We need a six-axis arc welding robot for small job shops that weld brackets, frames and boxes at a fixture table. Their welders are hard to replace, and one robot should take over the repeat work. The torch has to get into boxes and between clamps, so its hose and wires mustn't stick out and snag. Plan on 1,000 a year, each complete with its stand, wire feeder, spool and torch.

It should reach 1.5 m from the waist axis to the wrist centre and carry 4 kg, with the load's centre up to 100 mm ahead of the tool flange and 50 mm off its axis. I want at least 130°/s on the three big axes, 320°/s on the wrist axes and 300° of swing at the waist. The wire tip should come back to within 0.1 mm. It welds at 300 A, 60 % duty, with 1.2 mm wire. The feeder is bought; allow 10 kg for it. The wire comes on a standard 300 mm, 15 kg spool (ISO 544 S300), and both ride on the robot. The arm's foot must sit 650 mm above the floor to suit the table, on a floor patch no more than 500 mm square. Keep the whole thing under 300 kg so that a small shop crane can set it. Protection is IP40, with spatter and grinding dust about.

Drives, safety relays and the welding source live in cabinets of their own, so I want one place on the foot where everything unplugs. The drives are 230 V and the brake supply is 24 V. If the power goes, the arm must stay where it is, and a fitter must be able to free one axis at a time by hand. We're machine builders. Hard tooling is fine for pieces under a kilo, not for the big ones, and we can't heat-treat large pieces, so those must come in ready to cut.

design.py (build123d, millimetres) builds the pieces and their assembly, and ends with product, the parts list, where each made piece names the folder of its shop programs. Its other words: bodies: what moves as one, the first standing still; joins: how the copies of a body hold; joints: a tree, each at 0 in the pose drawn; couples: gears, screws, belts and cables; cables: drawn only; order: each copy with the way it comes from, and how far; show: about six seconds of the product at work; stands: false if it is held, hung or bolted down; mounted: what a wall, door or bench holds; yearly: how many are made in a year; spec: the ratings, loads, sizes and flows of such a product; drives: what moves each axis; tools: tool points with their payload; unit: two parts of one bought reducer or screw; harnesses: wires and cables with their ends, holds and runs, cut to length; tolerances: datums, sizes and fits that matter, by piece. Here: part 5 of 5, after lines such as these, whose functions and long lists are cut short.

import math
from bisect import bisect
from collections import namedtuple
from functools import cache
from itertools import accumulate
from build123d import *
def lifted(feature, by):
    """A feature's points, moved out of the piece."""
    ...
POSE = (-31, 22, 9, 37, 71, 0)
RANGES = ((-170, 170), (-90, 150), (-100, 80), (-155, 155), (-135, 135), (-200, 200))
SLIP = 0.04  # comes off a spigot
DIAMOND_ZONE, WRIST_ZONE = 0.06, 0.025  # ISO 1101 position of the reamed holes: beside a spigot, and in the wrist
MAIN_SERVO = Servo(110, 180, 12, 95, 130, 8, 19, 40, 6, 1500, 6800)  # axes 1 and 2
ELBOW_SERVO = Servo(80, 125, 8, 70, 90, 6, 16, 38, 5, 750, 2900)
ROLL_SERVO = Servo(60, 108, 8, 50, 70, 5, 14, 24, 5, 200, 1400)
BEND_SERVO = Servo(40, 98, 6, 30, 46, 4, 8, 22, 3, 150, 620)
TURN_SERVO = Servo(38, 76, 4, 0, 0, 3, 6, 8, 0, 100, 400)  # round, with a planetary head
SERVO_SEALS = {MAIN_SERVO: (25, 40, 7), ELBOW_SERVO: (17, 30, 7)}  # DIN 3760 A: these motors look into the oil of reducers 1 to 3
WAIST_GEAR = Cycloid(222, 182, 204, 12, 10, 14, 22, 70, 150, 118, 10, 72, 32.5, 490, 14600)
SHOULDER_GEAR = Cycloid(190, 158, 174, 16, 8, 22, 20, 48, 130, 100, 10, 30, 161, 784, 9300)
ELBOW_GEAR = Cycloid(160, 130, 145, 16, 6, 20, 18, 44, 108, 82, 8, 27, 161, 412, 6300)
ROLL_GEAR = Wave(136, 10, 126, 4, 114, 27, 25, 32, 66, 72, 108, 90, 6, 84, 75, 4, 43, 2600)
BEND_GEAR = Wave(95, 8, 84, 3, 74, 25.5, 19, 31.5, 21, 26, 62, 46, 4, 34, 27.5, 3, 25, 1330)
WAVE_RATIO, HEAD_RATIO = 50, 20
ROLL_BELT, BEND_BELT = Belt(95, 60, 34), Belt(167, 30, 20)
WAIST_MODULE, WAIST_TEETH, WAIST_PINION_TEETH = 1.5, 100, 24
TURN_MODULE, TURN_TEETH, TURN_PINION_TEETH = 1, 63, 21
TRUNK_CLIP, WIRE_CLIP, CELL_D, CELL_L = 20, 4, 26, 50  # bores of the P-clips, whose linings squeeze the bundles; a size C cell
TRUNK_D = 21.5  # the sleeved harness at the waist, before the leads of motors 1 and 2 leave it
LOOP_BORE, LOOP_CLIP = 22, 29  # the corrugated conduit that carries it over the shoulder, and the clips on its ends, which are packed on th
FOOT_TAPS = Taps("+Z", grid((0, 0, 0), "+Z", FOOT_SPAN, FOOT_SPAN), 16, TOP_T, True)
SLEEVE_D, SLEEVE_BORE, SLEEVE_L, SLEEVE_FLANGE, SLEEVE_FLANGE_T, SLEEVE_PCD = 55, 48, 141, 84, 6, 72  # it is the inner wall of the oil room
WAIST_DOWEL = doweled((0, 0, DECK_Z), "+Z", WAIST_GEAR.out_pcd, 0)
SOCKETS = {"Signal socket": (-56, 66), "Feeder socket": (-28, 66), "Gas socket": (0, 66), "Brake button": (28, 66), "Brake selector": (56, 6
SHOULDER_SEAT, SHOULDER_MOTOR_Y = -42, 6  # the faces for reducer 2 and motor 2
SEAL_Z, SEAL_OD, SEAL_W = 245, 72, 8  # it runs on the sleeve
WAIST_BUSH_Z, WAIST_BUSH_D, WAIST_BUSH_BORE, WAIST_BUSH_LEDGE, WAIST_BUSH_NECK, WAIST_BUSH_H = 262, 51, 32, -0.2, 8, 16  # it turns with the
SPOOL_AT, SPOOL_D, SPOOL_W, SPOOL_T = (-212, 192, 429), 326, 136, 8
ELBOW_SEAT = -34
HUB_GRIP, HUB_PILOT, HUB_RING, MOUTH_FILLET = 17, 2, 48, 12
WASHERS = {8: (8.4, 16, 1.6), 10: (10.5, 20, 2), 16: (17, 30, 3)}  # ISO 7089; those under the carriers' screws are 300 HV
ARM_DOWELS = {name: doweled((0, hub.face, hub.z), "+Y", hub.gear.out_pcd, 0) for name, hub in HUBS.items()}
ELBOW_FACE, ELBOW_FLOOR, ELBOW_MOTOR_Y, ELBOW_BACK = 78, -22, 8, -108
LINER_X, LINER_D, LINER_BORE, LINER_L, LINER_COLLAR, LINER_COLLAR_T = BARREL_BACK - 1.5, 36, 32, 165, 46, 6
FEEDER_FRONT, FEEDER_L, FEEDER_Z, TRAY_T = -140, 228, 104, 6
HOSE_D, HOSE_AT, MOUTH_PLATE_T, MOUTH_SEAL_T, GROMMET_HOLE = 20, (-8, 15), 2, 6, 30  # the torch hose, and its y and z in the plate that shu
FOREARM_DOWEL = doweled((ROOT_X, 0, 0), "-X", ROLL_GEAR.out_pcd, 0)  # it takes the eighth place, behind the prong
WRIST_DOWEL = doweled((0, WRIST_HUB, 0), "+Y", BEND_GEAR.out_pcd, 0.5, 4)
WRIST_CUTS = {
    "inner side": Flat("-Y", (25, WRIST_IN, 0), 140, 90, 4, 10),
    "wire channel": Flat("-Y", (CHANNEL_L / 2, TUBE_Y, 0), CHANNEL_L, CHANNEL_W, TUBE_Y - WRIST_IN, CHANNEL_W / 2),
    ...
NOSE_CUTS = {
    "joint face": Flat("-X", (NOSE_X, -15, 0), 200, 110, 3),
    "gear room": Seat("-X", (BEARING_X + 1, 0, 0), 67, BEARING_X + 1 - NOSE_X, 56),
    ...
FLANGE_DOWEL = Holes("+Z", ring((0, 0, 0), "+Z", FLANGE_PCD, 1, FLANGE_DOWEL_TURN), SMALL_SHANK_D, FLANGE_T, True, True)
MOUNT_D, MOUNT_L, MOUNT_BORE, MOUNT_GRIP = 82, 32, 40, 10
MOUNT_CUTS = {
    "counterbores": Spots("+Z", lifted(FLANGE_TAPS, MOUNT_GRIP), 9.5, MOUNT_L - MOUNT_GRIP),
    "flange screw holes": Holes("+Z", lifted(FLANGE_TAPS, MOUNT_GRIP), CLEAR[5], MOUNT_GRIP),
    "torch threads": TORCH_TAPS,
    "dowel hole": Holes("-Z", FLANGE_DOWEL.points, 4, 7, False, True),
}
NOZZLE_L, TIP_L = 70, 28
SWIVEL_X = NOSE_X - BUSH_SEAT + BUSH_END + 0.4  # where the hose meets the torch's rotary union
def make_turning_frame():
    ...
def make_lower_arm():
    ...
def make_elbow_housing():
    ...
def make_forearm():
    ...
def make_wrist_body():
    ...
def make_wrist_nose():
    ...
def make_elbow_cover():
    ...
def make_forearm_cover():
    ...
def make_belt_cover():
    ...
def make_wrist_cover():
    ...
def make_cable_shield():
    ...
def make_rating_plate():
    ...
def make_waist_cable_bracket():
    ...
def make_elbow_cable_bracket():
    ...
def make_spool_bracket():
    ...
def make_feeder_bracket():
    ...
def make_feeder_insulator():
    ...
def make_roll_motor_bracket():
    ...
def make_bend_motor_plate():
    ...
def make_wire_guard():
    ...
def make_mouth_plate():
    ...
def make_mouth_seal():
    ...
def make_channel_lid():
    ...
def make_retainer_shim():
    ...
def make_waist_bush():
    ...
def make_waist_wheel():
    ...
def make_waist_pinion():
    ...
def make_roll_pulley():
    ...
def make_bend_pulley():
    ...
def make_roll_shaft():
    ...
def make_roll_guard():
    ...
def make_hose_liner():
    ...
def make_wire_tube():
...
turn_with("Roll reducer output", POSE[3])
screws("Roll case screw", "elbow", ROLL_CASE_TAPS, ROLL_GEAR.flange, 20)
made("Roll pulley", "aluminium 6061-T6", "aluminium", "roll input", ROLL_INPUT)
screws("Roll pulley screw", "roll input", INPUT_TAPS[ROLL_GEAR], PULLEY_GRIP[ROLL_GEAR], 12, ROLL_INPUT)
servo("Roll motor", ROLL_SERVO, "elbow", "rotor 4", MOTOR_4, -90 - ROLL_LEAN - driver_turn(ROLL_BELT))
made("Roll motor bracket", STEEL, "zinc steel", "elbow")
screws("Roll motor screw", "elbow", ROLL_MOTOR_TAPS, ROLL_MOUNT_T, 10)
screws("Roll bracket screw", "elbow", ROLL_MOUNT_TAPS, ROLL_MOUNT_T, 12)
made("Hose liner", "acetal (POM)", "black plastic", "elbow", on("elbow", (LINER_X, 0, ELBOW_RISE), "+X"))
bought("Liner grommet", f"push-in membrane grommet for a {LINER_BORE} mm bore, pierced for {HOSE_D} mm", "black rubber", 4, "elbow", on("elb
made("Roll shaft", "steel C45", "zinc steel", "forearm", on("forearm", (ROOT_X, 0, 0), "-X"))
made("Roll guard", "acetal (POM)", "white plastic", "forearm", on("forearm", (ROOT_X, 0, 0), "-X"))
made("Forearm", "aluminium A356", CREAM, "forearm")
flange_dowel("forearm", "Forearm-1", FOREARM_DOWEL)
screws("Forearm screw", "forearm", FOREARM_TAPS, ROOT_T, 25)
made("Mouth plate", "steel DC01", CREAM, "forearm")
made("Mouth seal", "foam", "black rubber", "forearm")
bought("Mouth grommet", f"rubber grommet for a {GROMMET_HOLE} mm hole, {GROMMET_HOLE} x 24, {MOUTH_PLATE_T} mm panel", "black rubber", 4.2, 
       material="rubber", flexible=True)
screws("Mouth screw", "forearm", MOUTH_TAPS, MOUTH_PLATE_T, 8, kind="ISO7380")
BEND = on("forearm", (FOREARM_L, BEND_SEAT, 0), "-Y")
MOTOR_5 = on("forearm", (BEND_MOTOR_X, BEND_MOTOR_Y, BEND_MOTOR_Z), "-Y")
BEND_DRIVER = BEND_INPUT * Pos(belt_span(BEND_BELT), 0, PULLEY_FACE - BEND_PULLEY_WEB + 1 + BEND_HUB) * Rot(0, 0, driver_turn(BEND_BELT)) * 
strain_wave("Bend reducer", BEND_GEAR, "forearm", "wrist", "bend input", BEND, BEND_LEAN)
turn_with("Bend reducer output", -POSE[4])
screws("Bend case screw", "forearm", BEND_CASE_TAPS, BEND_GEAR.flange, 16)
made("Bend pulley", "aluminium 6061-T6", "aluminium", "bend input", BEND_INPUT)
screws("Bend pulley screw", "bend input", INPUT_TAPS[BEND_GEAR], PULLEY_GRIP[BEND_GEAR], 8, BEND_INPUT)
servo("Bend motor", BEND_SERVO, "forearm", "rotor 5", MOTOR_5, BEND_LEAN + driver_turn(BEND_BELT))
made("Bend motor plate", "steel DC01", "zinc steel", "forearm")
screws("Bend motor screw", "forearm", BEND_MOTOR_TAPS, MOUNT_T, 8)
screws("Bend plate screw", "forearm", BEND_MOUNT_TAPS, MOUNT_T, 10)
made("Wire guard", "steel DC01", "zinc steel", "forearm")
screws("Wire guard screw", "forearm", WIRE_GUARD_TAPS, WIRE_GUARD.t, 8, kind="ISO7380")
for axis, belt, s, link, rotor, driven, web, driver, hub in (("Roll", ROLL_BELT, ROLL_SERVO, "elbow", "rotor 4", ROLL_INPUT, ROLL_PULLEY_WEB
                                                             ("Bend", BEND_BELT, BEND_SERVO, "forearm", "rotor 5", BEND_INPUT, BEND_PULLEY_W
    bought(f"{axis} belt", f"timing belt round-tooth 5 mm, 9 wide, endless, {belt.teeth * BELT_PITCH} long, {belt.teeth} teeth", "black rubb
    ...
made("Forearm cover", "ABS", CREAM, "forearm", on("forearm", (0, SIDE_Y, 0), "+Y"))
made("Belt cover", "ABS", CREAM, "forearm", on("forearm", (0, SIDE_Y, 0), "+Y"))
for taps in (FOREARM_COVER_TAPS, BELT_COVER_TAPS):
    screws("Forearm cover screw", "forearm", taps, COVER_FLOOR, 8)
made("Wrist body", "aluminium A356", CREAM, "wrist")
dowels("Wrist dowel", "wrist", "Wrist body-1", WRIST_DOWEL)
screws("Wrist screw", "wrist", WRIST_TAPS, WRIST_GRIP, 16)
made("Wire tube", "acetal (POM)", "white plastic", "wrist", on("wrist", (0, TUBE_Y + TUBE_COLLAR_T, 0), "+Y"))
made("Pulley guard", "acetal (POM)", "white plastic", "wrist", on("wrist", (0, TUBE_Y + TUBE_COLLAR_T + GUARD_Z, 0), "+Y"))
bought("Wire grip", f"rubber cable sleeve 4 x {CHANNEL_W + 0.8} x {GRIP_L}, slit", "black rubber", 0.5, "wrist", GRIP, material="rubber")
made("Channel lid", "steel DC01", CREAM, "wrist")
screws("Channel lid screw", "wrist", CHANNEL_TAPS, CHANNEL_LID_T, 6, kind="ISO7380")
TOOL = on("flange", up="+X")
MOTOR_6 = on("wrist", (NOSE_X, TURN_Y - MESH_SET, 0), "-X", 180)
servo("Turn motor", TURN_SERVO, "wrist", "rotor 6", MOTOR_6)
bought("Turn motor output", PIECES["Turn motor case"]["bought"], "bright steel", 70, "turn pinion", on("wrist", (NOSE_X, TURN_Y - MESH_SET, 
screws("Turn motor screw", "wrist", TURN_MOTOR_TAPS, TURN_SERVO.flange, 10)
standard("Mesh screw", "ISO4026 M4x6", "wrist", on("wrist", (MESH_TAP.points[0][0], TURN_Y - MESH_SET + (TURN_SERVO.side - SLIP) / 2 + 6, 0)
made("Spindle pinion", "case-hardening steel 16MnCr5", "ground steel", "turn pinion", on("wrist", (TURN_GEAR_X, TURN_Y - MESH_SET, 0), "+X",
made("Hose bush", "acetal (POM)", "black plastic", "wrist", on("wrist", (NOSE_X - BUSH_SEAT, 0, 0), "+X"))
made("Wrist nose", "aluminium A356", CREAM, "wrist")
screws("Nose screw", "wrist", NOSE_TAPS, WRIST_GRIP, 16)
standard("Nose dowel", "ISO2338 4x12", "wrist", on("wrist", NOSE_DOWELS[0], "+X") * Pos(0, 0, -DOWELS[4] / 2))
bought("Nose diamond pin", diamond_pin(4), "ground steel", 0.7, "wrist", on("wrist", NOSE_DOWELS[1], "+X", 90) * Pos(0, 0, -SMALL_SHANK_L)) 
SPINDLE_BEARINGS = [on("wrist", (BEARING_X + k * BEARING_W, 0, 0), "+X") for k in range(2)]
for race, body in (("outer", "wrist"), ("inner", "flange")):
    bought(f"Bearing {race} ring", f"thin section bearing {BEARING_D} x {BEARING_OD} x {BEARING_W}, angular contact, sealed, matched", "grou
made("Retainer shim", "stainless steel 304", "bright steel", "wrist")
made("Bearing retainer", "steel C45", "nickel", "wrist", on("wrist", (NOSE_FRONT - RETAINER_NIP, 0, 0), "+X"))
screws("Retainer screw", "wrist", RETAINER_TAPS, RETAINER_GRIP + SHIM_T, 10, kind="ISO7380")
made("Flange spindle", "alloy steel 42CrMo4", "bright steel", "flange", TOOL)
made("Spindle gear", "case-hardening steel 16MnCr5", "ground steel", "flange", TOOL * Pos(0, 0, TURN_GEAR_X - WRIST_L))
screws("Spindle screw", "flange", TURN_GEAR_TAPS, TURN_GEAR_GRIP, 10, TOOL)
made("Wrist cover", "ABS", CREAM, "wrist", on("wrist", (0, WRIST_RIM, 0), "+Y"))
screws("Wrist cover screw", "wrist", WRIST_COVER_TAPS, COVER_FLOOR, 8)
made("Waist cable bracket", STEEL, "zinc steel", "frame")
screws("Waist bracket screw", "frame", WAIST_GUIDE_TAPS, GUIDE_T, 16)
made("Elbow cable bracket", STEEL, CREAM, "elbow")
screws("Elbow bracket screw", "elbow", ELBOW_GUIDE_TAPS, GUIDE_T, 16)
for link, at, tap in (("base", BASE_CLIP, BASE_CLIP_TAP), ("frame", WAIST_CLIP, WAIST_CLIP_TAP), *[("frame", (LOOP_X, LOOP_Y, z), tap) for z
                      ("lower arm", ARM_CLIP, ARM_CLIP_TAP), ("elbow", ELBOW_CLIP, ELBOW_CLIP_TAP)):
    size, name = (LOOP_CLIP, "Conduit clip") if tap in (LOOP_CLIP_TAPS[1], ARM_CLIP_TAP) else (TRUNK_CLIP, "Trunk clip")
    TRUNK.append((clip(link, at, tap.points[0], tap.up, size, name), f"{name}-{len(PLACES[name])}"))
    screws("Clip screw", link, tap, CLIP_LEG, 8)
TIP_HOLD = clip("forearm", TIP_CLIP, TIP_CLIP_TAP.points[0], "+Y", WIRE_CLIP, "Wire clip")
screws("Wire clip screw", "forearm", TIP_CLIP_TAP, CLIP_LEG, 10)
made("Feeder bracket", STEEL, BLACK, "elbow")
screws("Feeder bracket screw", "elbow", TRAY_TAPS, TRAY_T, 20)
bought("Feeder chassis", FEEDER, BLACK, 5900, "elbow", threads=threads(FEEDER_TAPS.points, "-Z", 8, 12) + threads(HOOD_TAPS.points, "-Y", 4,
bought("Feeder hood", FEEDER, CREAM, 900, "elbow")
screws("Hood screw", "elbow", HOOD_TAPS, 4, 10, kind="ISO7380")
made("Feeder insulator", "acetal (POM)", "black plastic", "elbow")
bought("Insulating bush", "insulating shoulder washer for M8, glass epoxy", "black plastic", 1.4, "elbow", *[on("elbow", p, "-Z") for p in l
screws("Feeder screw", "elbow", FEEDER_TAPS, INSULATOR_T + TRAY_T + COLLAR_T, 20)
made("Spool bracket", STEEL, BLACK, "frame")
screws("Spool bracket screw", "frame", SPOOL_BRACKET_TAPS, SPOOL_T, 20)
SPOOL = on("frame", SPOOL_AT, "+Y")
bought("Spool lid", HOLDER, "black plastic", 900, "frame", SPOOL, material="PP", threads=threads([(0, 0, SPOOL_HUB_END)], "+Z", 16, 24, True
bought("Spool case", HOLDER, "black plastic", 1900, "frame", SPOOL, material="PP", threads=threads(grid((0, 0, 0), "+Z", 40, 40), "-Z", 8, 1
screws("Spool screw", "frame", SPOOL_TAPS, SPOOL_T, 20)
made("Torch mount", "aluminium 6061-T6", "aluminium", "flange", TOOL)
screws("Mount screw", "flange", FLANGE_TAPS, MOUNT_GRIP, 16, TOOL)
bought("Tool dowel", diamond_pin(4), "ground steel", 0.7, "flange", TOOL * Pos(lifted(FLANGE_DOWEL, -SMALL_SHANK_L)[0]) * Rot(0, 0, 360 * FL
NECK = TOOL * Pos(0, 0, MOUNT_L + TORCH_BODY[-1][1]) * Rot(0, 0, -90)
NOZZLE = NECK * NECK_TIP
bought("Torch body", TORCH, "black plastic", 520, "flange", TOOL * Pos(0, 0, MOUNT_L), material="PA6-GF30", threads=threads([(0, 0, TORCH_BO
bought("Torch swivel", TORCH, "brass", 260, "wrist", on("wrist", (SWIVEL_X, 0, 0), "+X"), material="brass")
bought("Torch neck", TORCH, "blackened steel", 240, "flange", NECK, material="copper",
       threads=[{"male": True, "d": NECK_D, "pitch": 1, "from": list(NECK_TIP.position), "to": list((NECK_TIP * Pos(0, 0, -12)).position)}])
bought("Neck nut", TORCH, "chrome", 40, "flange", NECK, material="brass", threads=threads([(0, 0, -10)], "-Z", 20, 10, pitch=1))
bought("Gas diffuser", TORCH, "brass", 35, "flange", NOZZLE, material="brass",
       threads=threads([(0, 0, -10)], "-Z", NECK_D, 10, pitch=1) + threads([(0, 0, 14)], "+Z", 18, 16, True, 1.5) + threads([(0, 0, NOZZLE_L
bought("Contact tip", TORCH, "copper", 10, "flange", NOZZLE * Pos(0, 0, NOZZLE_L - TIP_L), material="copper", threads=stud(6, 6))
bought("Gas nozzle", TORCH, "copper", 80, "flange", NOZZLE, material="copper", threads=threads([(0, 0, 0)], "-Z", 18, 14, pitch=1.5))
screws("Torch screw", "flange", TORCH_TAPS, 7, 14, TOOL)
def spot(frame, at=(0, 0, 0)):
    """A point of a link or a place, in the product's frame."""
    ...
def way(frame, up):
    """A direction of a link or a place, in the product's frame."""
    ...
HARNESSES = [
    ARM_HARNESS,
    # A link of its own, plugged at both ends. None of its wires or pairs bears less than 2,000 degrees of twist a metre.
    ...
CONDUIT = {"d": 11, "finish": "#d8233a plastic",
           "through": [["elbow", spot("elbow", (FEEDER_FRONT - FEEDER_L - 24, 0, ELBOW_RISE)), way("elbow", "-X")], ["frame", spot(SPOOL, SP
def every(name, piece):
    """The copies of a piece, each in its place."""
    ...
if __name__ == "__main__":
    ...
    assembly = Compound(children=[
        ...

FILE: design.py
        *every("Waist reducer bearing", make_cycloid_bearing(WAIST_GEAR)),  # Waist reducer bearing
        *every("Waist reducer seal", make_lip_seal(WAIST_GEAR.out_d - SLIP, WAIST_GEAR.out_d + 12, 7)),  # Waist reducer seal
        *every("Waist reducer O-ring", make_o_ring(WAIST_GEAR)),  # Waist reducer O-ring
        *every("Waist reducer input", make_waist_input()),  # Waist reducer input
        *every("Waist wheel", make_waist_wheel()),  # Waist wheel
        *every("Wheel screw", make_cap_screw(5, 16)),  # Wheel screw
        *every("Waist seal", make_lip_seal(SLEEVE_D - SLIP, SEAL_OD, SEAL_W)),  # Waist seal

        *every("Turning frame", make_turning_frame()),  # Turning frame
        *every("Waist bush", make_waist_bush()),  # Waist bush
        *every("Waist boot", make_membrane_grommet(WAIST_BUSH_BORE, TRUNK_D)),  # Waist boot
        *every("Waist case screw", make_cap_screw(10, 40)),  # Waist case screw
        *every("Waist carrier screw", make_cap_screw(10, 30)),  # Waist carrier screw
        *every("Main motor O-ring", make_face_ring(MAIN_SERVO.spigot)),  # Main motor O-ring
        *every("Main motor case", make_servo_case(MAIN_SERVO)),  # Main motor case
        *every("Main motor stator", make_servo_stator(MAIN_SERVO)),  # Main motor stator
        *every("Main motor bearing", make_servo_bearing(MAIN_SERVO)),  # Main motor bearing
        *every("Main motor seal", make_lip_seal(*SERVO_SEALS[MAIN_SERVO])),  # Main motor seal
        *every("Main motor brake", make_servo_brake(MAIN_SERVO)),  # Main motor brake
        *every("Main motor resolver", make_servo_resolver(MAIN_SERVO)),  # Main motor resolver
        *every("Main motor rotor", make_servo_rotor(MAIN_SERVO)),  # Main motor rotor
        *every("Waist pinion", make_waist_pinion()),  # Waist pinion
        *every("Pinion washer", make_washer(6.6, 26, 2)),  # Pinion washer
        *every("Pinion screw", make_cap_screw(6, 16)),  # Pinion screw
        *every("Main motor screw", make_cap_screw(8, 25)),  # Main motor screw
        *every("Rating plate", make_rating_plate()),  # Rating plate
        *every("Rating screw", make_button_screw(3, 6)),  # Rating screw
        *every("Shoulder reducer case", make_cycloid_case(SHOULDER_GEAR)),  # Shoulder reducer case
        *every("Shoulder reducer carrier", make_cycloid_carrier(SHOULDER_GEAR)),  # Shoulder reducer carrier
        *every("Shoulder reducer disc", make_cycloid_disc(SHOULDER_GEAR)),  # Shoulder reducer disc
        *every("Shoulder reducer bearing", make_cycloid_bearing(SHOULDER_GEAR)),  # Shoulder reducer bearing
        *every("Shoulder reducer seal", make_lip_seal(SHOULDER_GEAR.out_d - SLIP, SHOULDER_GEAR.out_d + 12, 7)),  # Shoulder reducer seal
        *every("Shoulder reducer O-ring", make_o_ring(SHOULDER_GEAR)),  # Shoulder reducer O-ring
        *every("Shoulder reducer input", make_cycloid_input(SHOULDER_GEAR, MAIN_SERVO, SHOULDER_MOTOR_Y - SHOULDER_SEAT)),  # Shoulder reducer input
        *every("Shoulder case screw", make_cap_screw(8, 35)),  # Shoulder case screw
        *every("Input gear screw", make_cap_screw(6, 25)),  # Input gear screw
        *every("Oil plug", make_oil_plug()),  # Oil plug
        *every("Lower arm", make_lower_arm()),  # Lower arm
        *every("Arm earth screw", make_cap_screw(4, 8)),  # Arm earth screw
        *every("Shoulder carrier washer", make_washer(*WASHERS[10])),  # Shoulder carrier washer
        *every("Shoulder carrier screw", make_cap_screw(10, 35)),  # Shoulder carrier screw
        *every("Hub O-ring", make_face_ring(HUB_RING)),  # Hub O-ring
        *every("Cable shield", make_cable_shield()),  # Cable shield
        *every("Shield screw", make_cap_screw(5, 10)),  # Shield screw
        *every("Elbow carrier washer", make_washer(*WASHERS[8])),  # Elbow carrier washer
        *every("Elbow carrier screw", make_cap_screw(8, 35)),  # Elbow carrier screw
        *every("Elbow housing", make_elbow_housing()),  # Elbow housing
        *every("Elbow reducer case", make_cycloid_case(ELBOW_GEAR)),  # Elbow reducer case
        *every("Elbow reducer carrier", make_cycloid_carrier(ELBOW_GEAR)),  # Elbow reducer carrier
        *every("Elbow reducer disc", make_cycloid_disc(ELBOW_GEAR)),  # Elbow reducer disc
        *every("Elbow reducer bearing", make_cycloid_bearing(ELBOW_GEAR)),  # Elbow reducer bearing
        *every("Elbow reducer seal", make_lip_seal(ELBOW_GEAR.out_d - SLIP, ELBOW_GEAR.out_d + 12, 7)),  # Elbow reducer seal
        *every("Elbow reducer O-ring", make_o_ring(ELBOW_GEAR)),  # Elbow reducer O-ring
        *every("Elbow reducer input", make_cycloid_input(ELBOW_GEAR, ELBOW_SERVO, ELBOW_MOTOR_Y - ELBOW_SEAT)),  # Elbow reducer input
        *every("Elbow case screw", make_cap_screw(6, 30)),  # Elbow case screw
        *every("Elbow motor O-ring", make_face_ring(ELBOW_SERVO.spigot)),  # Elbow motor O-ring
        *every("Elbow motor case", make_servo_case(ELBOW_SERVO)),  # Elbow motor case
        *every("Elbow motor stator", make_servo_stator(ELBOW_SERVO)),  # Elbow motor stator
        *every("Elbow motor bearing", make_servo_bearing(ELBOW_SERVO)),  # Elbow motor bearing
        *every("Elbow motor seal", make_lip_seal(*SERVO_SEALS[ELBOW_SERVO])),  # Elbow motor seal
        *every("Elbow motor brake", make_servo_brake(ELBOW_SERVO)),  # Elbow motor brake
        *every("Elbow motor resolver", make_servo_resolver(ELBOW_SERVO)),  # Elbow motor resolver
        *every("Elbow motor rotor", make_servo_rotor(ELBOW_SERVO)),  # Elbow motor rotor
        *every("Elbow motor screw", make_cap_screw(6, 20)),  # Elbow motor screw
        *every("Elbow cover", make_elbow_cover()),  # Elbow cover
        *every("Elbow cover screw", make_cap_screw(4, 10)),  # Elbow cover screw
        *every("Cable gland", make_cable_gland()),  # Cable gland
        *every("Roll reducer housing", make_wave_housing(ROLL_GEAR)),  # Roll reducer housing
        *every("Roll reducer output", make_wave_output(ROLL_GEAR)),  # Roll reducer output
        *every("Roll reducer input", make_wave_input(ROLL_GEAR)),  # Roll reducer input
        *every("Roll case screw", make_cap_screw(4, 20)),  # Roll case screw
        *every("Roll pulley", make_roll_pulley()),  # Roll pulley
        *every("Roll pulley screw", make_cap_screw(4, 12)),  # Roll pulley screw
        *every("Roll motor case", make_servo_case(ROLL_SERVO)),  # Roll motor case
        *every("Roll motor stator", make_servo_stator(ROLL_SERVO)),  # Roll motor stator
        *every("Roll motor bearing", make_servo_bearing(ROLL_SERVO)),  # Roll motor bearing
        *every("Roll motor brake", make_servo_brake(ROLL_SERVO)),  # Roll motor brake
        *every("Roll motor resolver", make_servo_resolver(ROLL_SERVO)),  # Roll motor resolver
        *every("Roll motor rotor", make_servo_rotor(ROLL_SERVO)),  # Roll motor rotor
        *every("Roll motor bracket", make_roll_motor_bracket()),  # Roll motor bracket
        *every("Roll motor screw", make_cap_screw(5, 10)),  # Roll motor screw
        *every("Roll bracket screw", make_cap_screw(5, 12)),  # Roll bracket screw
        *every("Hose liner", make_hose_liner()),  # Hose liner
        *every("Liner grommet", make_membrane_grommet(LINER_BORE, HOSE_D)),  # Liner grommet
        *every("Roll shaft", make_roll_shaft()),  # Roll shaft
        *every("Roll guard", make_roll_guard()),  # Roll guard
        *every("Forearm", make_forearm()),  # Forearm
        *every("Forearm screw", make_cap_screw(6, 25)),  # Forearm screw
        *every("Mouth plate", make_mouth_plate()),  # Mouth plate
        *every("Mouth seal", make_mouth_seal()),  # Mouth seal
        *every("Mouth grommet", make_mouth_grommet()),  # Mouth grommet
        *every("Mouth screw", make_button_screw(4, 8)),  # Mouth screw
        *every("Bend reducer housing", make_wave_housing(BEND_GEAR)),  # Bend reducer housing
        *every("Bend reducer output", make_wave_output(BEND_GEAR)),  # Bend reducer output
        *every("Bend reducer input", make_wave_input(BEND_GEAR)),  # Bend reducer input
        *every("Bend case screw", make_cap_screw(3, 16)),  # Bend case screw
        *every("Bend pulley", make_bend_pulley()),  # Bend pulley
        *every("Bend pulley screw", make_cap_screw(3, 8)),  # Bend pulley screw
        *every("Bend motor case", make_servo_case(BEND_SERVO)),  # Bend motor case
        *every("Bend motor stator", make_servo_stator(BEND_SERVO)),  # Bend motor stator
        *every("Bend motor bearing", make_servo_bearing(BEND_SERVO)),  # Bend motor bearing
        *every("Bend motor brake", make_servo_brake(BEND_SERVO)),  # Bend motor brake
        *every("Bend motor resolver", make_servo_resolver(BEND_SERVO)),  # Bend motor resolver
        *every("Bend motor rotor", make_servo_rotor(BEND_SERVO)),  # Bend motor rotor
        *every("Bend motor plate", make_bend_motor_plate()),  # Bend motor plate
        *every("Bend motor screw", make_cap_screw(4, 8)),  # Bend motor screw
        *every("Bend plate screw", make_cap_screw(5, 10)),  # Bend plate screw
        *every("Wire guard", make_wire_guard()),  # Wire guard
        *every("Wire guard screw", make_button_screw(4, 8)),  # Wire guard screw
        *every("Roll belt", make_belt(ROLL_BELT)),  # Roll belt
        *every("Roll motor pulley", make_motor_pulley(ROLL_BELT, ROLL_SERVO, ROLL_HUB)),  # Roll motor pulley
        *every("Set screw", make_set_screw(3, 6)),  # Set screw
        *every("Bend belt", make_belt(BEND_BELT)),  # Bend belt
        *every("Bend motor pulley", make_motor_pulley(BEND_BELT, BEND_SERVO, BEND_HUB)),  # Bend motor pulley
        *every("Forearm cover", make_forearm_cover()),  # Forearm cover
        *every("Belt cover", make_belt_cover()),  # Belt cover
        *every("Forearm cover screw", make_cap_screw(4, 8)),  # Forearm cover screw
        *every("Wrist body", make_wrist_body()),  # Wrist body
        *every("Wrist screw", make_cap_screw(4, 16)),  # Wrist screw
        *every("Wire tube", make_wire_tube()),  # Wire tube
        *every("Pulley guard", make_pulley_guard()),  # Pulley guard
        *every("Wire grip", make_wire_grip()),  # Wire grip
        *every("Channel lid", make_channel_lid()),  # Channel lid
        *every("Channel lid screw", make_button_screw(3, 6)),  # Channel lid screw
        *every("Wrist dowel", make_dowel(4)),  # Wrist dowel
        *every("Turn motor case", make_servo_case(TURN_SERVO)),  # Turn motor case
        *every("Turn motor stator", make_servo_stator(TURN_SERVO)),  # Turn motor stator
        *every("Turn motor bearing", make_servo_bearing(TURN_SERVO)),  # Turn motor bearing
        *every("Turn motor brake", make_servo_brake(TURN_SERVO)),  # Turn motor brake
        *every("Turn motor resolver", make_servo_resolver(TURN_SERVO)),  # Turn motor resolver
        *every("Turn motor rotor", make_servo_rotor(TURN_SERVO)),  # Turn motor rotor
        *every("Turn motor output", make_gearhead_output()),  # Turn motor output
        *every("Turn motor screw", make_cap_screw(3, 10)),  # Turn motor screw
        *every("Mesh screw", make_set_screw(4, 6)),  # Mesh screw
        *every("Spindle pinion", make_spindle_pinion()),  # Spindle pinion
        *every("Hose bush", make_hose_bush()),  # Hose bush
        *every("Wrist nose", make_wrist_nose()),  # Wrist nose
        *every("Nose screw", make_cap_screw(4, 16)),  # Nose screw
        *every("Nose dowel", make_dowel(4)),  # Nose dowel
        *every("Nose diamond pin", make_diamond_dowel(4)),  # Nose diamond pin
        *every("Bearing outer ring", make_bearing_outer_ring()),  # Bearing outer ring
        *every("Bearing inner ring", make_bearing_inner_ring()),  # Bearing inner ring
        *every("Retainer shim", make_retainer_shim()),  # Retainer shim
        *every("Bearing retainer", make_bearing_retainer()),  # Bearing retainer
        *every("Retainer screw", make_button_screw(3, 10)),  # Retainer screw
        *every("Flange spindle", make_flange_spindle()),  # Flange spindle
        *every("Spindle gear", make_spindle_gear()),  # Spindle gear
        *every("Spindle screw", make_cap_screw(3, 10)),  # Spindle screw
        *every("Wrist cover", make_wrist_cover()),  # Wrist cover
        *every("Wrist cover screw", make_cap_screw(3, 8)),  # Wrist cover screw
        *every("Waist cable bracket", make_waist_cable_bracket()),  # Waist cable bracket
        *every("Waist bracket screw", make_cap_screw(6, 16)),  # Waist bracket screw
        *every("Elbow cable bracket", make_elbow_cable_bracket()),  # Elbow cable bracket
        *every("Elbow bracket screw", make_cap_screw(6, 16)),  # Elbow bracket screw
        *every("Trunk clip", make_clip(TRUNK_CLIP, 6)),  # Trunk clip
        *every("Conduit clip", make_clip(LOOP_CLIP, 6)),  # Conduit clip
        *every("Clip screw", make_cap_screw(6, 8)),  # Clip screw
        *every("Wire clip", make_clip(WIRE_CLIP, 4)),  # Wire clip
        *every("Wire clip screw", make_cap_screw(4, 10)),  # Wire clip screw
        *every("Feeder bracket", make_feeder_bracket()),  # Feeder bracket
        *every("Feeder bracket screw", make_cap_screw(8, 20)),  # Feeder bracket screw
        *every("Feeder chassis", make_feeder_chassis()),  # Feeder chassis
        *every("Feeder hood", make_feeder_hood()),  # Feeder hood
        *every("Hood screw", make_button_screw(4, 10)),  # Hood screw
        *every("Feeder insulator", make_feeder_insulator()),  # Feeder insulator
        *every("Insulating bush", make_insulating_bush()),  # Insulating bush
        *every("Feeder screw", make_cap_screw(8, 20)),  # Feeder screw
        *every("Spool bracket", make_spool_bracket()),  # Spool bracket
        *every("Spool bracket screw", make_cap_screw(8, 20)),  # Spool bracket screw
        *every("Spool case", make_spool_case()),  # Spool case
        *every("Spool lid", make_spool_lid()),  # Spool lid
        *every("Spool screw", make_cap_screw(8, 20)),  # Spool screw
        *every("Torch mount", make_torch_mount()),  # Torch mount
        *every("Mount screw", make_cap_screw(5, 16)),  # Mount screw
        *every("Tool dowel", make_diamond_dowel(4)),  # Tool dowel
        *every("Torch body", make_torch_body()),  # Torch body
        *every("Torch swivel", make_torch_swivel()),  # Torch swivel
        *every("Torch neck", make_torch_neck()),  # Torch neck
        *every("Neck nut", make_neck_nut()),  # Neck nut
        *every("Gas diffuser", make_gas_diffuser()),  # Gas diffuser
        *every("Contact tip", make_contact_tip()),  # Contact tip
        *every("Gas nozzle", make_gas_nozzle()),  # Gas nozzle
        *every("Torch screw", make_cap_screw(4, 14)),  # Torch screw
    ])


# ================================================================ the product
def copies(*names):
    """All copies of the pieces named; a name that ends in * stands for all parts of a unit."""
    pieces = [piece for name in names for piece in ([p for p in PIECES if PIECES[p].get("bought") == PIECES[name[:-1]]["bought"]] if name.endswith("*") else [name])]
    return [copy for piece in pieces for copy in ([f"{piece}-{k + 1}" for k in range(len(PLACES[piece]))] if piece in PLACES else [piece])]


def main_motor(number):
    return [f"Main motor {part}-{number}" for part in ("case", "stator", "seal", "brake", "resolver", "rotor")] + [f"Main motor bearing-{2 * number - k}" for k in (1, 0)]


def put(frame, up, travel, *names, **more):
    return {"put": copies(*names), "from": way(frame, up), "travel": travel, **more}


def led(frame, moves, *names):
    """A way out in several straight moves."""
    return {"put": copies(*names), "path": [list(Vector(spot(frame, move)) - Vector(spot(frame))) for move in moves]}


def group(name, *steps):
    return {"group": name, "steps": list(steps)}


def hinge(name, body, moves, at, up="+Z", **more):
    return {"name": name, "type": "hinge", "on": body, "moves": moves, "at": spot(at), "axis": way(at, up), **more}


AXES = ("waist", "shoulder", "elbow", "roll", "bend", "turn")
CHAIN = ("base", "frame", "lower arm", "elbow", "forearm", "wrist", "flange")
BODIES = {link: [] for link in CHAIN}
for piece, placed in PLACES.items():
    for number, (body, _) in enumerate(placed, 1):
        BODIES.setdefault(body, []).append(f"{piece}-{number}")

# Every screw is set with medium threadlocker; the spindle's gears are greased, and reducers 1 to 3 are filled through their plugs.
# The harness is made up on the connector plate, clipped to its shelf on the bench, and drawn up the waist as the plate slides in. With the hose liner drawn out, the forearm's plugs pass the roll shaft.
ORDER = [
    {"put": ["Sole plate-1"]}, put("floor", "+Z", 40, "Column"), put("floor", "+Z", 620, "Gusset"), put("floor", "+Z", 40, "Top plate"),
    put("floor", "+Z", 120, "Anchor stud"), put("floor", "+Z", 100, "Anchor washer"), put("floor", "+Z", 100, "Anchor nut"), put("floor", "+Z", 40, "Foot dowel"),
    group("waist gear", {"put": copies("Waist reducer case*")}, put("frame", "+Z", 50, "Waist wheel"), put("frame", "+Z", 50, "Wheel screw")),
    group("base", {"put": ["Base-1"]}, put("base", "+Z", 80, "Stop pin-1", "Flange dowel-1", "Deck O-ring", "Bonding washer"), put("base", "+Z", 40, "Buffer-1", "Bonding screw"),
          put("base", "-Y", 30, "Oil plug-9")),
    group("waist", {"put": ["Turning frame-1"]}, put("frame", "-Z", 80, "Waist seal", "Stop pin-2", "Flange dowel-2"), put("frame", "-Y", 60, "Shoulder stop pin", "Flange dowel-3"),
          put("frame", "-Z", 90, "@waist gear"), put("frame", "-Z", 110, "Waist case screw"), put("base", "-Z", 120, "@base"), put("base", "-Z", 170, "Waist carrier screw"),
          put("base", "-Z", 130, "Sleeve O-ring"), put("base", "-Z", 300, "Waist sleeve"), put("base", "-Z", 150, "Sleeve screw"), put("base", "-Z", 300, "Waist liner"),
          *[led("frame", [(0, 0, 20), (0, 150, 0)], name) for name in ("Waist bush", "Waist boot")]),
    put("base", "+Z", 60, "@waist"),

    *[led("base", [(0, 0, 60), (0, y, 0)], f"Foot {part}-{k}") for part in ("washer", "screw") for k, (_, y, _) in enumerate(FOOT_TAPS.points, 1)],
    group("motor 1", {"put": main_motor(1)}, put("frame", "-Z", 40, "Waist pinion"), put("frame", "-Z", 20, "Pinion washer"), put("frame", "-Z", 40, "Pinion screw")),
    put("frame", "+Z", 20, "Main motor O-ring-1"), put("frame", "+Z", 120, "@motor 1"), put("frame", "+Z", 320, *copies("Main motor screw")[:4]),
    put("frame", "-Y", 90, "Shoulder reducer case*"), put("frame", "-Y", 90, "Shoulder case screw"),
    put("frame", "+Y", 80, "Main motor O-ring-2", "Oil plug-1", "Oil plug-3", "Oil plug-4"), put("frame", "+Y", 130, *main_motor(2)), put("frame", "+Y", 220, *copies("Main motor screw")[4:]), put("frame", "-Y", 110, "Input gear screw-1"),
    put("frame", "-Y", 40, "Oil plug-2", "Shoulder buffer"),
    put("frame", "+X", 20, "Rating plate"), put("frame", "+X", 20, "Rating screw"),
    put("frame", "-Y", 120, "Waist cable bracket"), put("frame", "-Y", 130, "Waist bracket screw"),
    put("frame", "+X", 30, "Trunk clip-2"), put("frame", "+X", 40, "Clip screw-2"),
    group("lower arm", {"put": ["Lower arm-1"]}, put("lower arm", "+Y", 50, "Flange dowel-4", "Flange dowel-5", "Hub O-ring"),
          put("lower arm", "+Y", 110, "Earth washer-2"),
          put("lower arm", "-Y", 60, "Oil plug-7", "Oil plug-8"),
          led("lower arm", [(0, 8, 0), (7.8, 0, -16), (0, 110, 0)], "Conduit clip-2"), put("lower arm", "+Y", 120, "Clip screw-5")),
    put("lower arm", "-Y", 80, "@lower arm"), put("lower arm", "-Y", 90, "Shoulder carrier washer"), put("lower arm", "-Y", 110, "Shoulder carrier screw"),
    group("roll gear", {"put": copies("Roll reducer housing*")}, put("elbow", "-X", 30, "Roll pulley"), put("elbow", "-X", 30, "Roll pulley screw"),
          put("elbow", "+X", 90, "Roll shaft"), put("elbow", "-X", 100, "Roll guard")),
    group("motor 4", {"put": copies("Roll motor case*")}, put("elbow", "+X", 70, "Roll motor bracket"), put("elbow", "+X", 40, "Roll motor screw"),
          put("elbow", "+X", 40, "Roll motor pulley"), put(ROLL_DRIVER, "+Y", 12, "Set screw-1")),
    group("elbow", {"put": ["Elbow housing-1"]}, put("elbow", "-Y", 60, "Stop pin-3", "Stop pin-4", "Flange dowel-6"), put("elbow", "-Y", 90, "Elbow reducer case*"), put("elbow", "-Y", 80, "Elbow case screw"),
          put("elbow", "-Y", 60, "Buffer-2", "Buffer-3", "Cable gland"),
          put("elbow", "+Y", 100, "Oil plug-5", "Oil plug-6", "Elbow motor O-ring"),
          put("elbow", "+Y", 130, "Elbow motor case*"), put("elbow", "+Y", 160, "Elbow motor screw"), put("elbow", "-Y", 90, "Input gear screw-2"),
          put("elbow", "+X", 90, "@roll gear"), put("elbow", "+X", 60, "Roll case screw"),
          put("elbow", "+Y", 110, "@motor 4"), {"put": ["Roll belt-1"], "in_place": "wound"}, put("elbow", "+Y", 110, "Roll bracket screw"),
          put("elbow", "-X", 180, "Hose liner"), put("elbow", "-X", 20, "Liner grommet"), put("elbow", "-Y", 60, "Elbow cable bracket"), put("elbow", "-Y", 130, "Elbow bracket screw"),
          put("elbow", "-X", 50, "Trunk clip-4"), put("elbow", "-X", 60, "Clip screw-6")),
    put("elbow", "+Y", 30, "@elbow"), put("lower arm", "-Y", 90, "Elbow carrier washer"), put("lower arm", "-Y", 110, "Elbow carrier screw"),
    group("bend gear", {"put": copies("Bend reducer housing*")}, put("forearm", "+Y", 30, "Bend pulley"), put("forearm", "+Y", 30, "Bend pulley screw")),
    group("motor 5", {"put": copies("Bend motor case*")}, put("forearm", "+Y", 80, "Bend motor plate"), put("forearm", "+Y", 40, "Bend motor screw"),
          put("forearm", "+Y", 40, "Bend motor pulley"), put(BEND_DRIVER, "+Y", 12, "Set screw-2")),
    group("forearm", {"put": ["Forearm-1"]}, put("forearm", "-X", 30, "Flange dowel-7")),
    put("forearm", "+X", 90, "@forearm"), put("forearm", "+X", 400, "Forearm screw"),
    put("forearm", "-Y", 70, "@bend gear"), put("forearm", "-Y", 50, "Bend case screw"),
    group("wire guard", {"put": ["Wire guard-1"]}),  # motor 6's leads are tied to it on the bench
    led("forearm", [(0, 4, 0), (-95, 0, -8), (0, 50, 0)], "@wire guard"), put("forearm", "+Y", 60, "Wire guard screw"),
    put("forearm", "+Y", 150, "@motor 5"), put("forearm", "+Y", 60, "Bend plate screw"), {"put": ["Bend belt-1"], "in_place": "wound"},
    put("forearm", "+Y", 40, "Wire clip"), put("forearm", "+Y", 40, "Wire clip screw"),
    group("motor 6", {"put": copies("Turn motor case*")}, put("wrist", "+X", 20, "Spindle pinion")),
    group("nose", {"put": ["Wrist nose-1"]}, put("wrist", "+X", 40, "Bearing outer ring-1", "Bearing inner ring-1"), put("wrist", "+X", 40, "Bearing outer ring-2", "Bearing inner ring-2"),
          put("wrist", "+X", 20, "Retainer shim"), put("wrist", "+X", 20, "Bearing retainer"), put("wrist", "+X", 20, "Retainer screw"), put("wrist", "+X", 40, "Flange spindle"),
          put("wrist", "-X", 50, "Spindle gear"), put("wrist", "-X", 60, "Spindle screw"),
          put("wrist", "-X", 50, "@motor 6"), put("wrist", "+Y", 20, "Mesh screw"), put("wrist", "-X", 100, "Turn motor screw")),
    group("wrist", {"put": ["Wrist body-1"]}, put("wrist", "+Y", 40, "Wire tube", "Wrist dowel"), put("wrist", "+X", 30, "Hose bush", "Nose dowel", "Nose diamond pin"),
          put("wrist", "+X", 150, "@nose"), put("wrist", "-X", 40, "Nose screw")),
    put("wrist", "-Y", 110, "@wrist"), put("wrist", "-Y", 40, "Wrist screw"), put("wrist", "+Y", 30, "Pulley guard"),
    put("wrist", "-Y", 20, "Wire grip"), put("wrist", "-Y", 20, "Channel lid"), put("wrist", "-Y", 20, "Channel lid screw"),
    put("flange", "+X", 20, "Tool dowel"), put("flange", "+X", 20, "Torch mount"), put("flange", "+X", 60, "Mount screw"), put("flange", "+X", 120, "Torch body", "Torch swivel"), put("flange", "+X", 50, "Torch screw"),
    put(NECK, "+Z", 20, "Torch neck", "Neck nut", "Gas diffuser", "Contact tip", "Gas nozzle"),
    put("elbow", "-X", 30, "Feeder bracket"), put("elbow", "-X", 40, "Feeder bracket screw"), put("elbow", "+Z", 30, "Feeder insulator"), put("elbow", "+Z", 60, "Feeder chassis"),
    put("elbow", "-Z", 60, "Insulating bush"), put("elbow", "-Z", 60, "Feeder screw"),
    put("elbow", "+Z", 180, "Feeder hood"), put("elbow", "-Y", 30, "Hood screw"),
    put("frame", "-X", 40, "Spool bracket"), put("frame", "-X", 40, "Spool bracket screw"), put("frame", "+Y", 30, "Spool case*"), put("frame", "-Y", 40, "Spool screw"),
    put("frame", "-Y", 30, "Trunk clip-3", "Conduit clip-1"), put("frame", "-Y", 40, "Clip screw-3", "Clip screw-4"),
    group("connector plate", {"put": ["Board bracket-1"]}, put("base", "-Z", 20, "Board spacer"), put("base", "-X", 20, "Connector plate"), put("base", "+X", 120, "Shelf screw"),
          put("base", "+X", 120, "Earth washer-1"), put("base", "+X", 120, "Base earth screw"), put("base", "+Z", 30, "Earth bar"), put("base", "+Z", 30, "Earth bar screw"),
          put("base", "+Z", 40, "Measurement board"), put("base", "+Z", 40, "Board screw"), put("base", "+Z", 40, "Cell clip"), put("base", "+X", 90, "Backup cell"),
          put("base", "+Z", 40, "Trunk clip-1"), put("base", "+Z", 50, "Cell screw", "Clip screw-1"), put("base", "-Z", 20, "Cell nut"), put("base", "-X", 40, "Power socket", *SOCKETS), put("base", "-X", 50, "Socket screw")),
    put("base", "-X", 20, "Plate gasket"), put("base", "-X", 210, "@connector plate"), put("base", "-X", 40, "Plate screw"), put("lower arm", "+Y", 110, "Arm earth screw"),
    put("base", "+Z", 30, "Base lid"), put("base", "+Z", 30, "Lid screw"),
    group("mouth", {"put": ["Mouth plate-1"]}, put("forearm", "+X", 20, "Mouth grommet"), put("forearm", "-X", 20, "Mouth seal")),
    led("forearm", [(3, -1, 0), (9, -4, 0), (0, -130, 0)], "@mouth"), put("forearm", "-Y", 40, "Mouth screw"),
    put("lower arm", "-Y", 30, "Cable shield"), put("lower arm", "-Y", 30, "Shield screw"), put("elbow", "+Y", 80, "Elbow cover"), put("elbow", "+Y", 80, "Elbow cover screw"),
    put("forearm", "+Y", 30, "Forearm cover", "Belt cover"), put("forearm", "+Y", 30, "Forearm cover screw"), put("wrist", "+Y", 70, "Wrist cover"), put("wrist", "+Y", 40, "Wrist cover screw"),
]


def dowelled_within(zone, *dowel_holes):
    """The drawing's tolerances on these holes."""
    return {"features": [{"at": list(p), "d": holes.d, "size": "H7", "position": zone} for holes in dowel_holes for p in lifted(holes, -holes.depth / 2)]}


product = {
    "name": "Six-axis hollow-wrist arc welding robot",
    "yearly": 1000,
    "pieces": PIECES,
    "bodies": BODIES,
    # The pedestal is MAG welded with 6 mm fillets.
    "joins": [["Column-1", "Sole plate-1", "weld"], ["Top plate-1", "Column-1", "weld"], *[[gusset, to, "weld"] for gusset in copies("Gusset") for to in ("Column-1", "Sole plate-1")],
              *[[spacer, "Board bracket-1", "press"] for spacer in copies("Board spacer")], ["Backup cell-1", "Cell clip-1", "clamp"], ["Waist seal-1", "Turning frame-1", "press"],
              ["Hose liner-1", "Elbow housing-1", "snap"], ["Wire tube-1", "Wrist body-1", "press"], ["Hose bush-1", "Wrist body-1", "press"],
              ["Pulley guard-1", "Wire tube-1", "snap"], ["Roll guard-1", "Roll shaft-1", "snap"], ["Waist liner-1", "Waist sleeve-1", "snap"], ["Waist bush-1", "Turning frame-1", "snap"],
              ["Liner grommet-1", "Hose liner-1", "press"], ["Waist boot-1", "Waist bush-1", "press"], ["Mouth grommet-1", "Mouth plate-1", "snap"], ["Mouth seal-1", "Mouth plate-1", "glue"], *DOWELLED,
              *[[pin, f"{link}-1", "press"] for pin, link in zip(copies("Stop pin", "Shoulder stop pin"), ("Base", "Turning frame", *["Elbow housing"] * 2, *["Turning frame"] * 2))],
              *[[buffer, pin, "press"] for buffer, pin in zip(copies("Buffer", "Shoulder buffer"), copies("Stop pin-1", "Stop pin-3", "Stop pin-4", "Shoulder stop pin"))],
              # The keyed pinion is set on its shaft with retaining compound.
              ["Spindle pinion-1", "Turn motor output-1", "glue"], ["Nose dowel-1", "Wrist body-1", "press"], ["Nose diamond pin-1", "Wrist body-1", "press"], ["Tool dowel-1", "Flange spindle-1", "press"]],
    "joints": [
        *[hinge(name, CHAIN[k], CHAIN[k + 1], at, up, range=[limit - POSE[k] for limit in RANGES[k]])
          for k, (name, at, up) in enumerate(zip(AXES, (WAIST, SHOULDER, ELBOW, ROLL, BEND, SPINDLE_BEARINGS[1]), ("+Z", "+Z", "+Z", "+Z", "-Z", "+Z")))],
        hinge("waist input", "frame", "waist input", WAIST), hinge("roll input", "elbow", "roll input", ROLL), hinge("bend input", "forearm", "bend input", BEND),
        hinge("turn pinion", "wrist", "turn pinion", MOTOR_6, "-Z"),
        hinge("rotor 1", "frame", "rotor 1", MOTOR_1), hinge("rotor 2", "frame", "rotor 2", MOTOR_2), hinge("rotor 3", "elbow", "rotor 3", MOTOR_3),
        hinge("rotor 4", "elbow", "rotor 4", MOTOR_4, "-Z"), hinge("rotor 5", "forearm", "rotor 5", MOTOR_5), hinge("rotor 6", "wrist", "rotor 6", MOTOR_6, "-Z"),
    ],
    "couples": [
        {"follows": "waist input", "drive": "waist", "ratio": WAIST_GEAR.ratio, "between": ["Waist reducer input-1", "Waist reducer carrier-1"], "unit": True},
        {"follows": "rotor 1", "drive": "waist input", "ratio": -WAIST_TEETH / WAIST_PINION_TEETH, "between": ["Waist pinion-1", "Waist wheel-1"]},
        {"follows": "rotor 2", "drive": "shoulder", "ratio": SHOULDER_GEAR.ratio, "between": ["Shoulder reducer input-1", "Shoulder reducer carrier-1"], "unit": True},
        {"follows": "rotor 3", "drive": "elbow", "ratio": -ELBOW_GEAR.ratio, "between": ["Elbow reducer input-1", "Elbow reducer carrier-1"], "unit": True},
        {"follows": "roll input", "drive": "roll", "ratio": -WAVE_RATIO, "between": ["Roll reducer input-1", "Roll reducer output-1"], "unit": True},
        {"follows": "rotor 4", "drive": "roll input", "between": ["Roll motor pulley-1", "Roll pulley-1"], "belt": "Roll belt-1"},
        {"follows": "bend input", "drive": "bend", "ratio": WAVE_RATIO, "between": ["Bend reducer input-1", "Bend reducer output-1"], "unit": True},
        {"follows": "rotor 5", "drive": "bend input", "between": ["Bend motor pulley-1", "Bend pulley-1"], "belt": "Bend belt-1"},
        {"follows": "turn pinion", "drive": "turn", "ratio": -TURN_TEETH / TURN_PINION_TEETH, "between": ["Spindle pinion-1", "Spindle gear-1"]},
        {"follows": "rotor 6", "drive": "turn pinion", "ratio": HEAD_RATIO, "between": ["Turn motor rotor-1", "Turn motor output-1"], "unit": True},
    ],
    # Rated torque is no more than motor x ratio x 0.8 (strain wave 0.7), nor than the reducer's own; the motors are rated at 3000 rpm and run up to 4750.
    "drives": [{"joint": joint, "by": [f"{motor} stator-{n}", f"{motor} rotor-{n}"], "rated": rated, "peak": peak, "speed": speed, "brake": True}
               for joint, motor, n, rated, peak, speed in (("waist", "Main motor", 1, 400, 1000, 130), ("shoulder", "Main motor", 2, 610, 1600, 140), ("elbow", "Elbow motor", 1, 300, 700, 140),
                                                           ("roll", "Roll motor", 1, 35, 80, 320), ("bend", "Bend motor", 1, 25, 56, 380), ("turn", "Turn motor", 1, 10, 25, 460))],
    "tools": [{"on": "Flange spindle-1", "at": spot(TOOL), "payload_kg": 4}],
    "tolerances": {"Base": dowelled_within(DIAMOND_ZONE, WAIST_DOWEL), "Lower arm": dowelled_within(DIAMOND_ZONE, *ARM_DOWELS.values()), "Forearm": dowelled_within(DIAMOND_ZONE, FOREARM_DOWEL),
                   "Wrist body": dowelled_within(WRIST_ZONE, WRIST_DOWEL, WRIST_CUTS["dowel hole"], WRIST_CUTS["diamond pin hole"]), "Wrist nose": dowelled_within(WRIST_ZONE, NOSE_CUTS["dowel holes"]),
                   "Flange spindle": dowelled_within(DIAMOND_ZONE, FLANGE_DOWEL), "Torch mount": dowelled_within(DIAMOND_ZONE, MOUNT_CUTS["dowel hole"])},
    "harnesses": HARNESSES,
    "cables": [CONDUIT],
    "order": ORDER,
    "show": [{"move": dict(zip(AXES, (10, -14, -8, -20, 12, 60))), "seconds": 1},
             {"move": dict(zip(AXES, (62, -6, -4, -74, 6, 200))), "seconds": 1.2},
             {"move": dict(zip(AXES, (62, 0, 0, -74, 0, 120))), "seconds": 0.6},
             {"move": dict(zip(AXES, (31, -9, 7, -37, -12, 60))), "seconds": 1.5, "steady": True},
             {"move": dict(zip(AXES, (0, 0, 0, 0, 0, 0))), "seconds": 1.5, "steady": True}],
    "stands": False,
    "mounted": ["Sole plate-1", *copies("Anchor stud")],
    "spec": {"grams": 268000, "ip": 40,
             # Three times the weight of payload, arm load and a full spool, as in an emergency stop.
             "loads": [{"on": copy, "newtons": 3 * 9.81 * kg, "way": [0, 0, -1], "at": at}
                       for copy, kg, at in (("Torch mount-1", 4, spot(TOOL, (0, 0, MOUNT_L))), ("Feeder chassis-1", 10, spot("elbow", (FEEDER_FRONT - FEEDER_L / 2, 33, FEEDER_Z + 14))),
                                            ("Spool case-1", 15, spot(SPOOL, (0, 0, SPOOL_W / 2))))],
             # The torch's own passage; before it the gas runs in hoses and through the feeder's valve.
             "flows": [{"of": "argon", "bar": 0.5, "in": spot("wrist", (SWIVEL_X + 3, 0, 0)), "out": spot(NOZZLE, (6.5, 0, NOZZLE_L - 20)), "bore": 2}]},
}
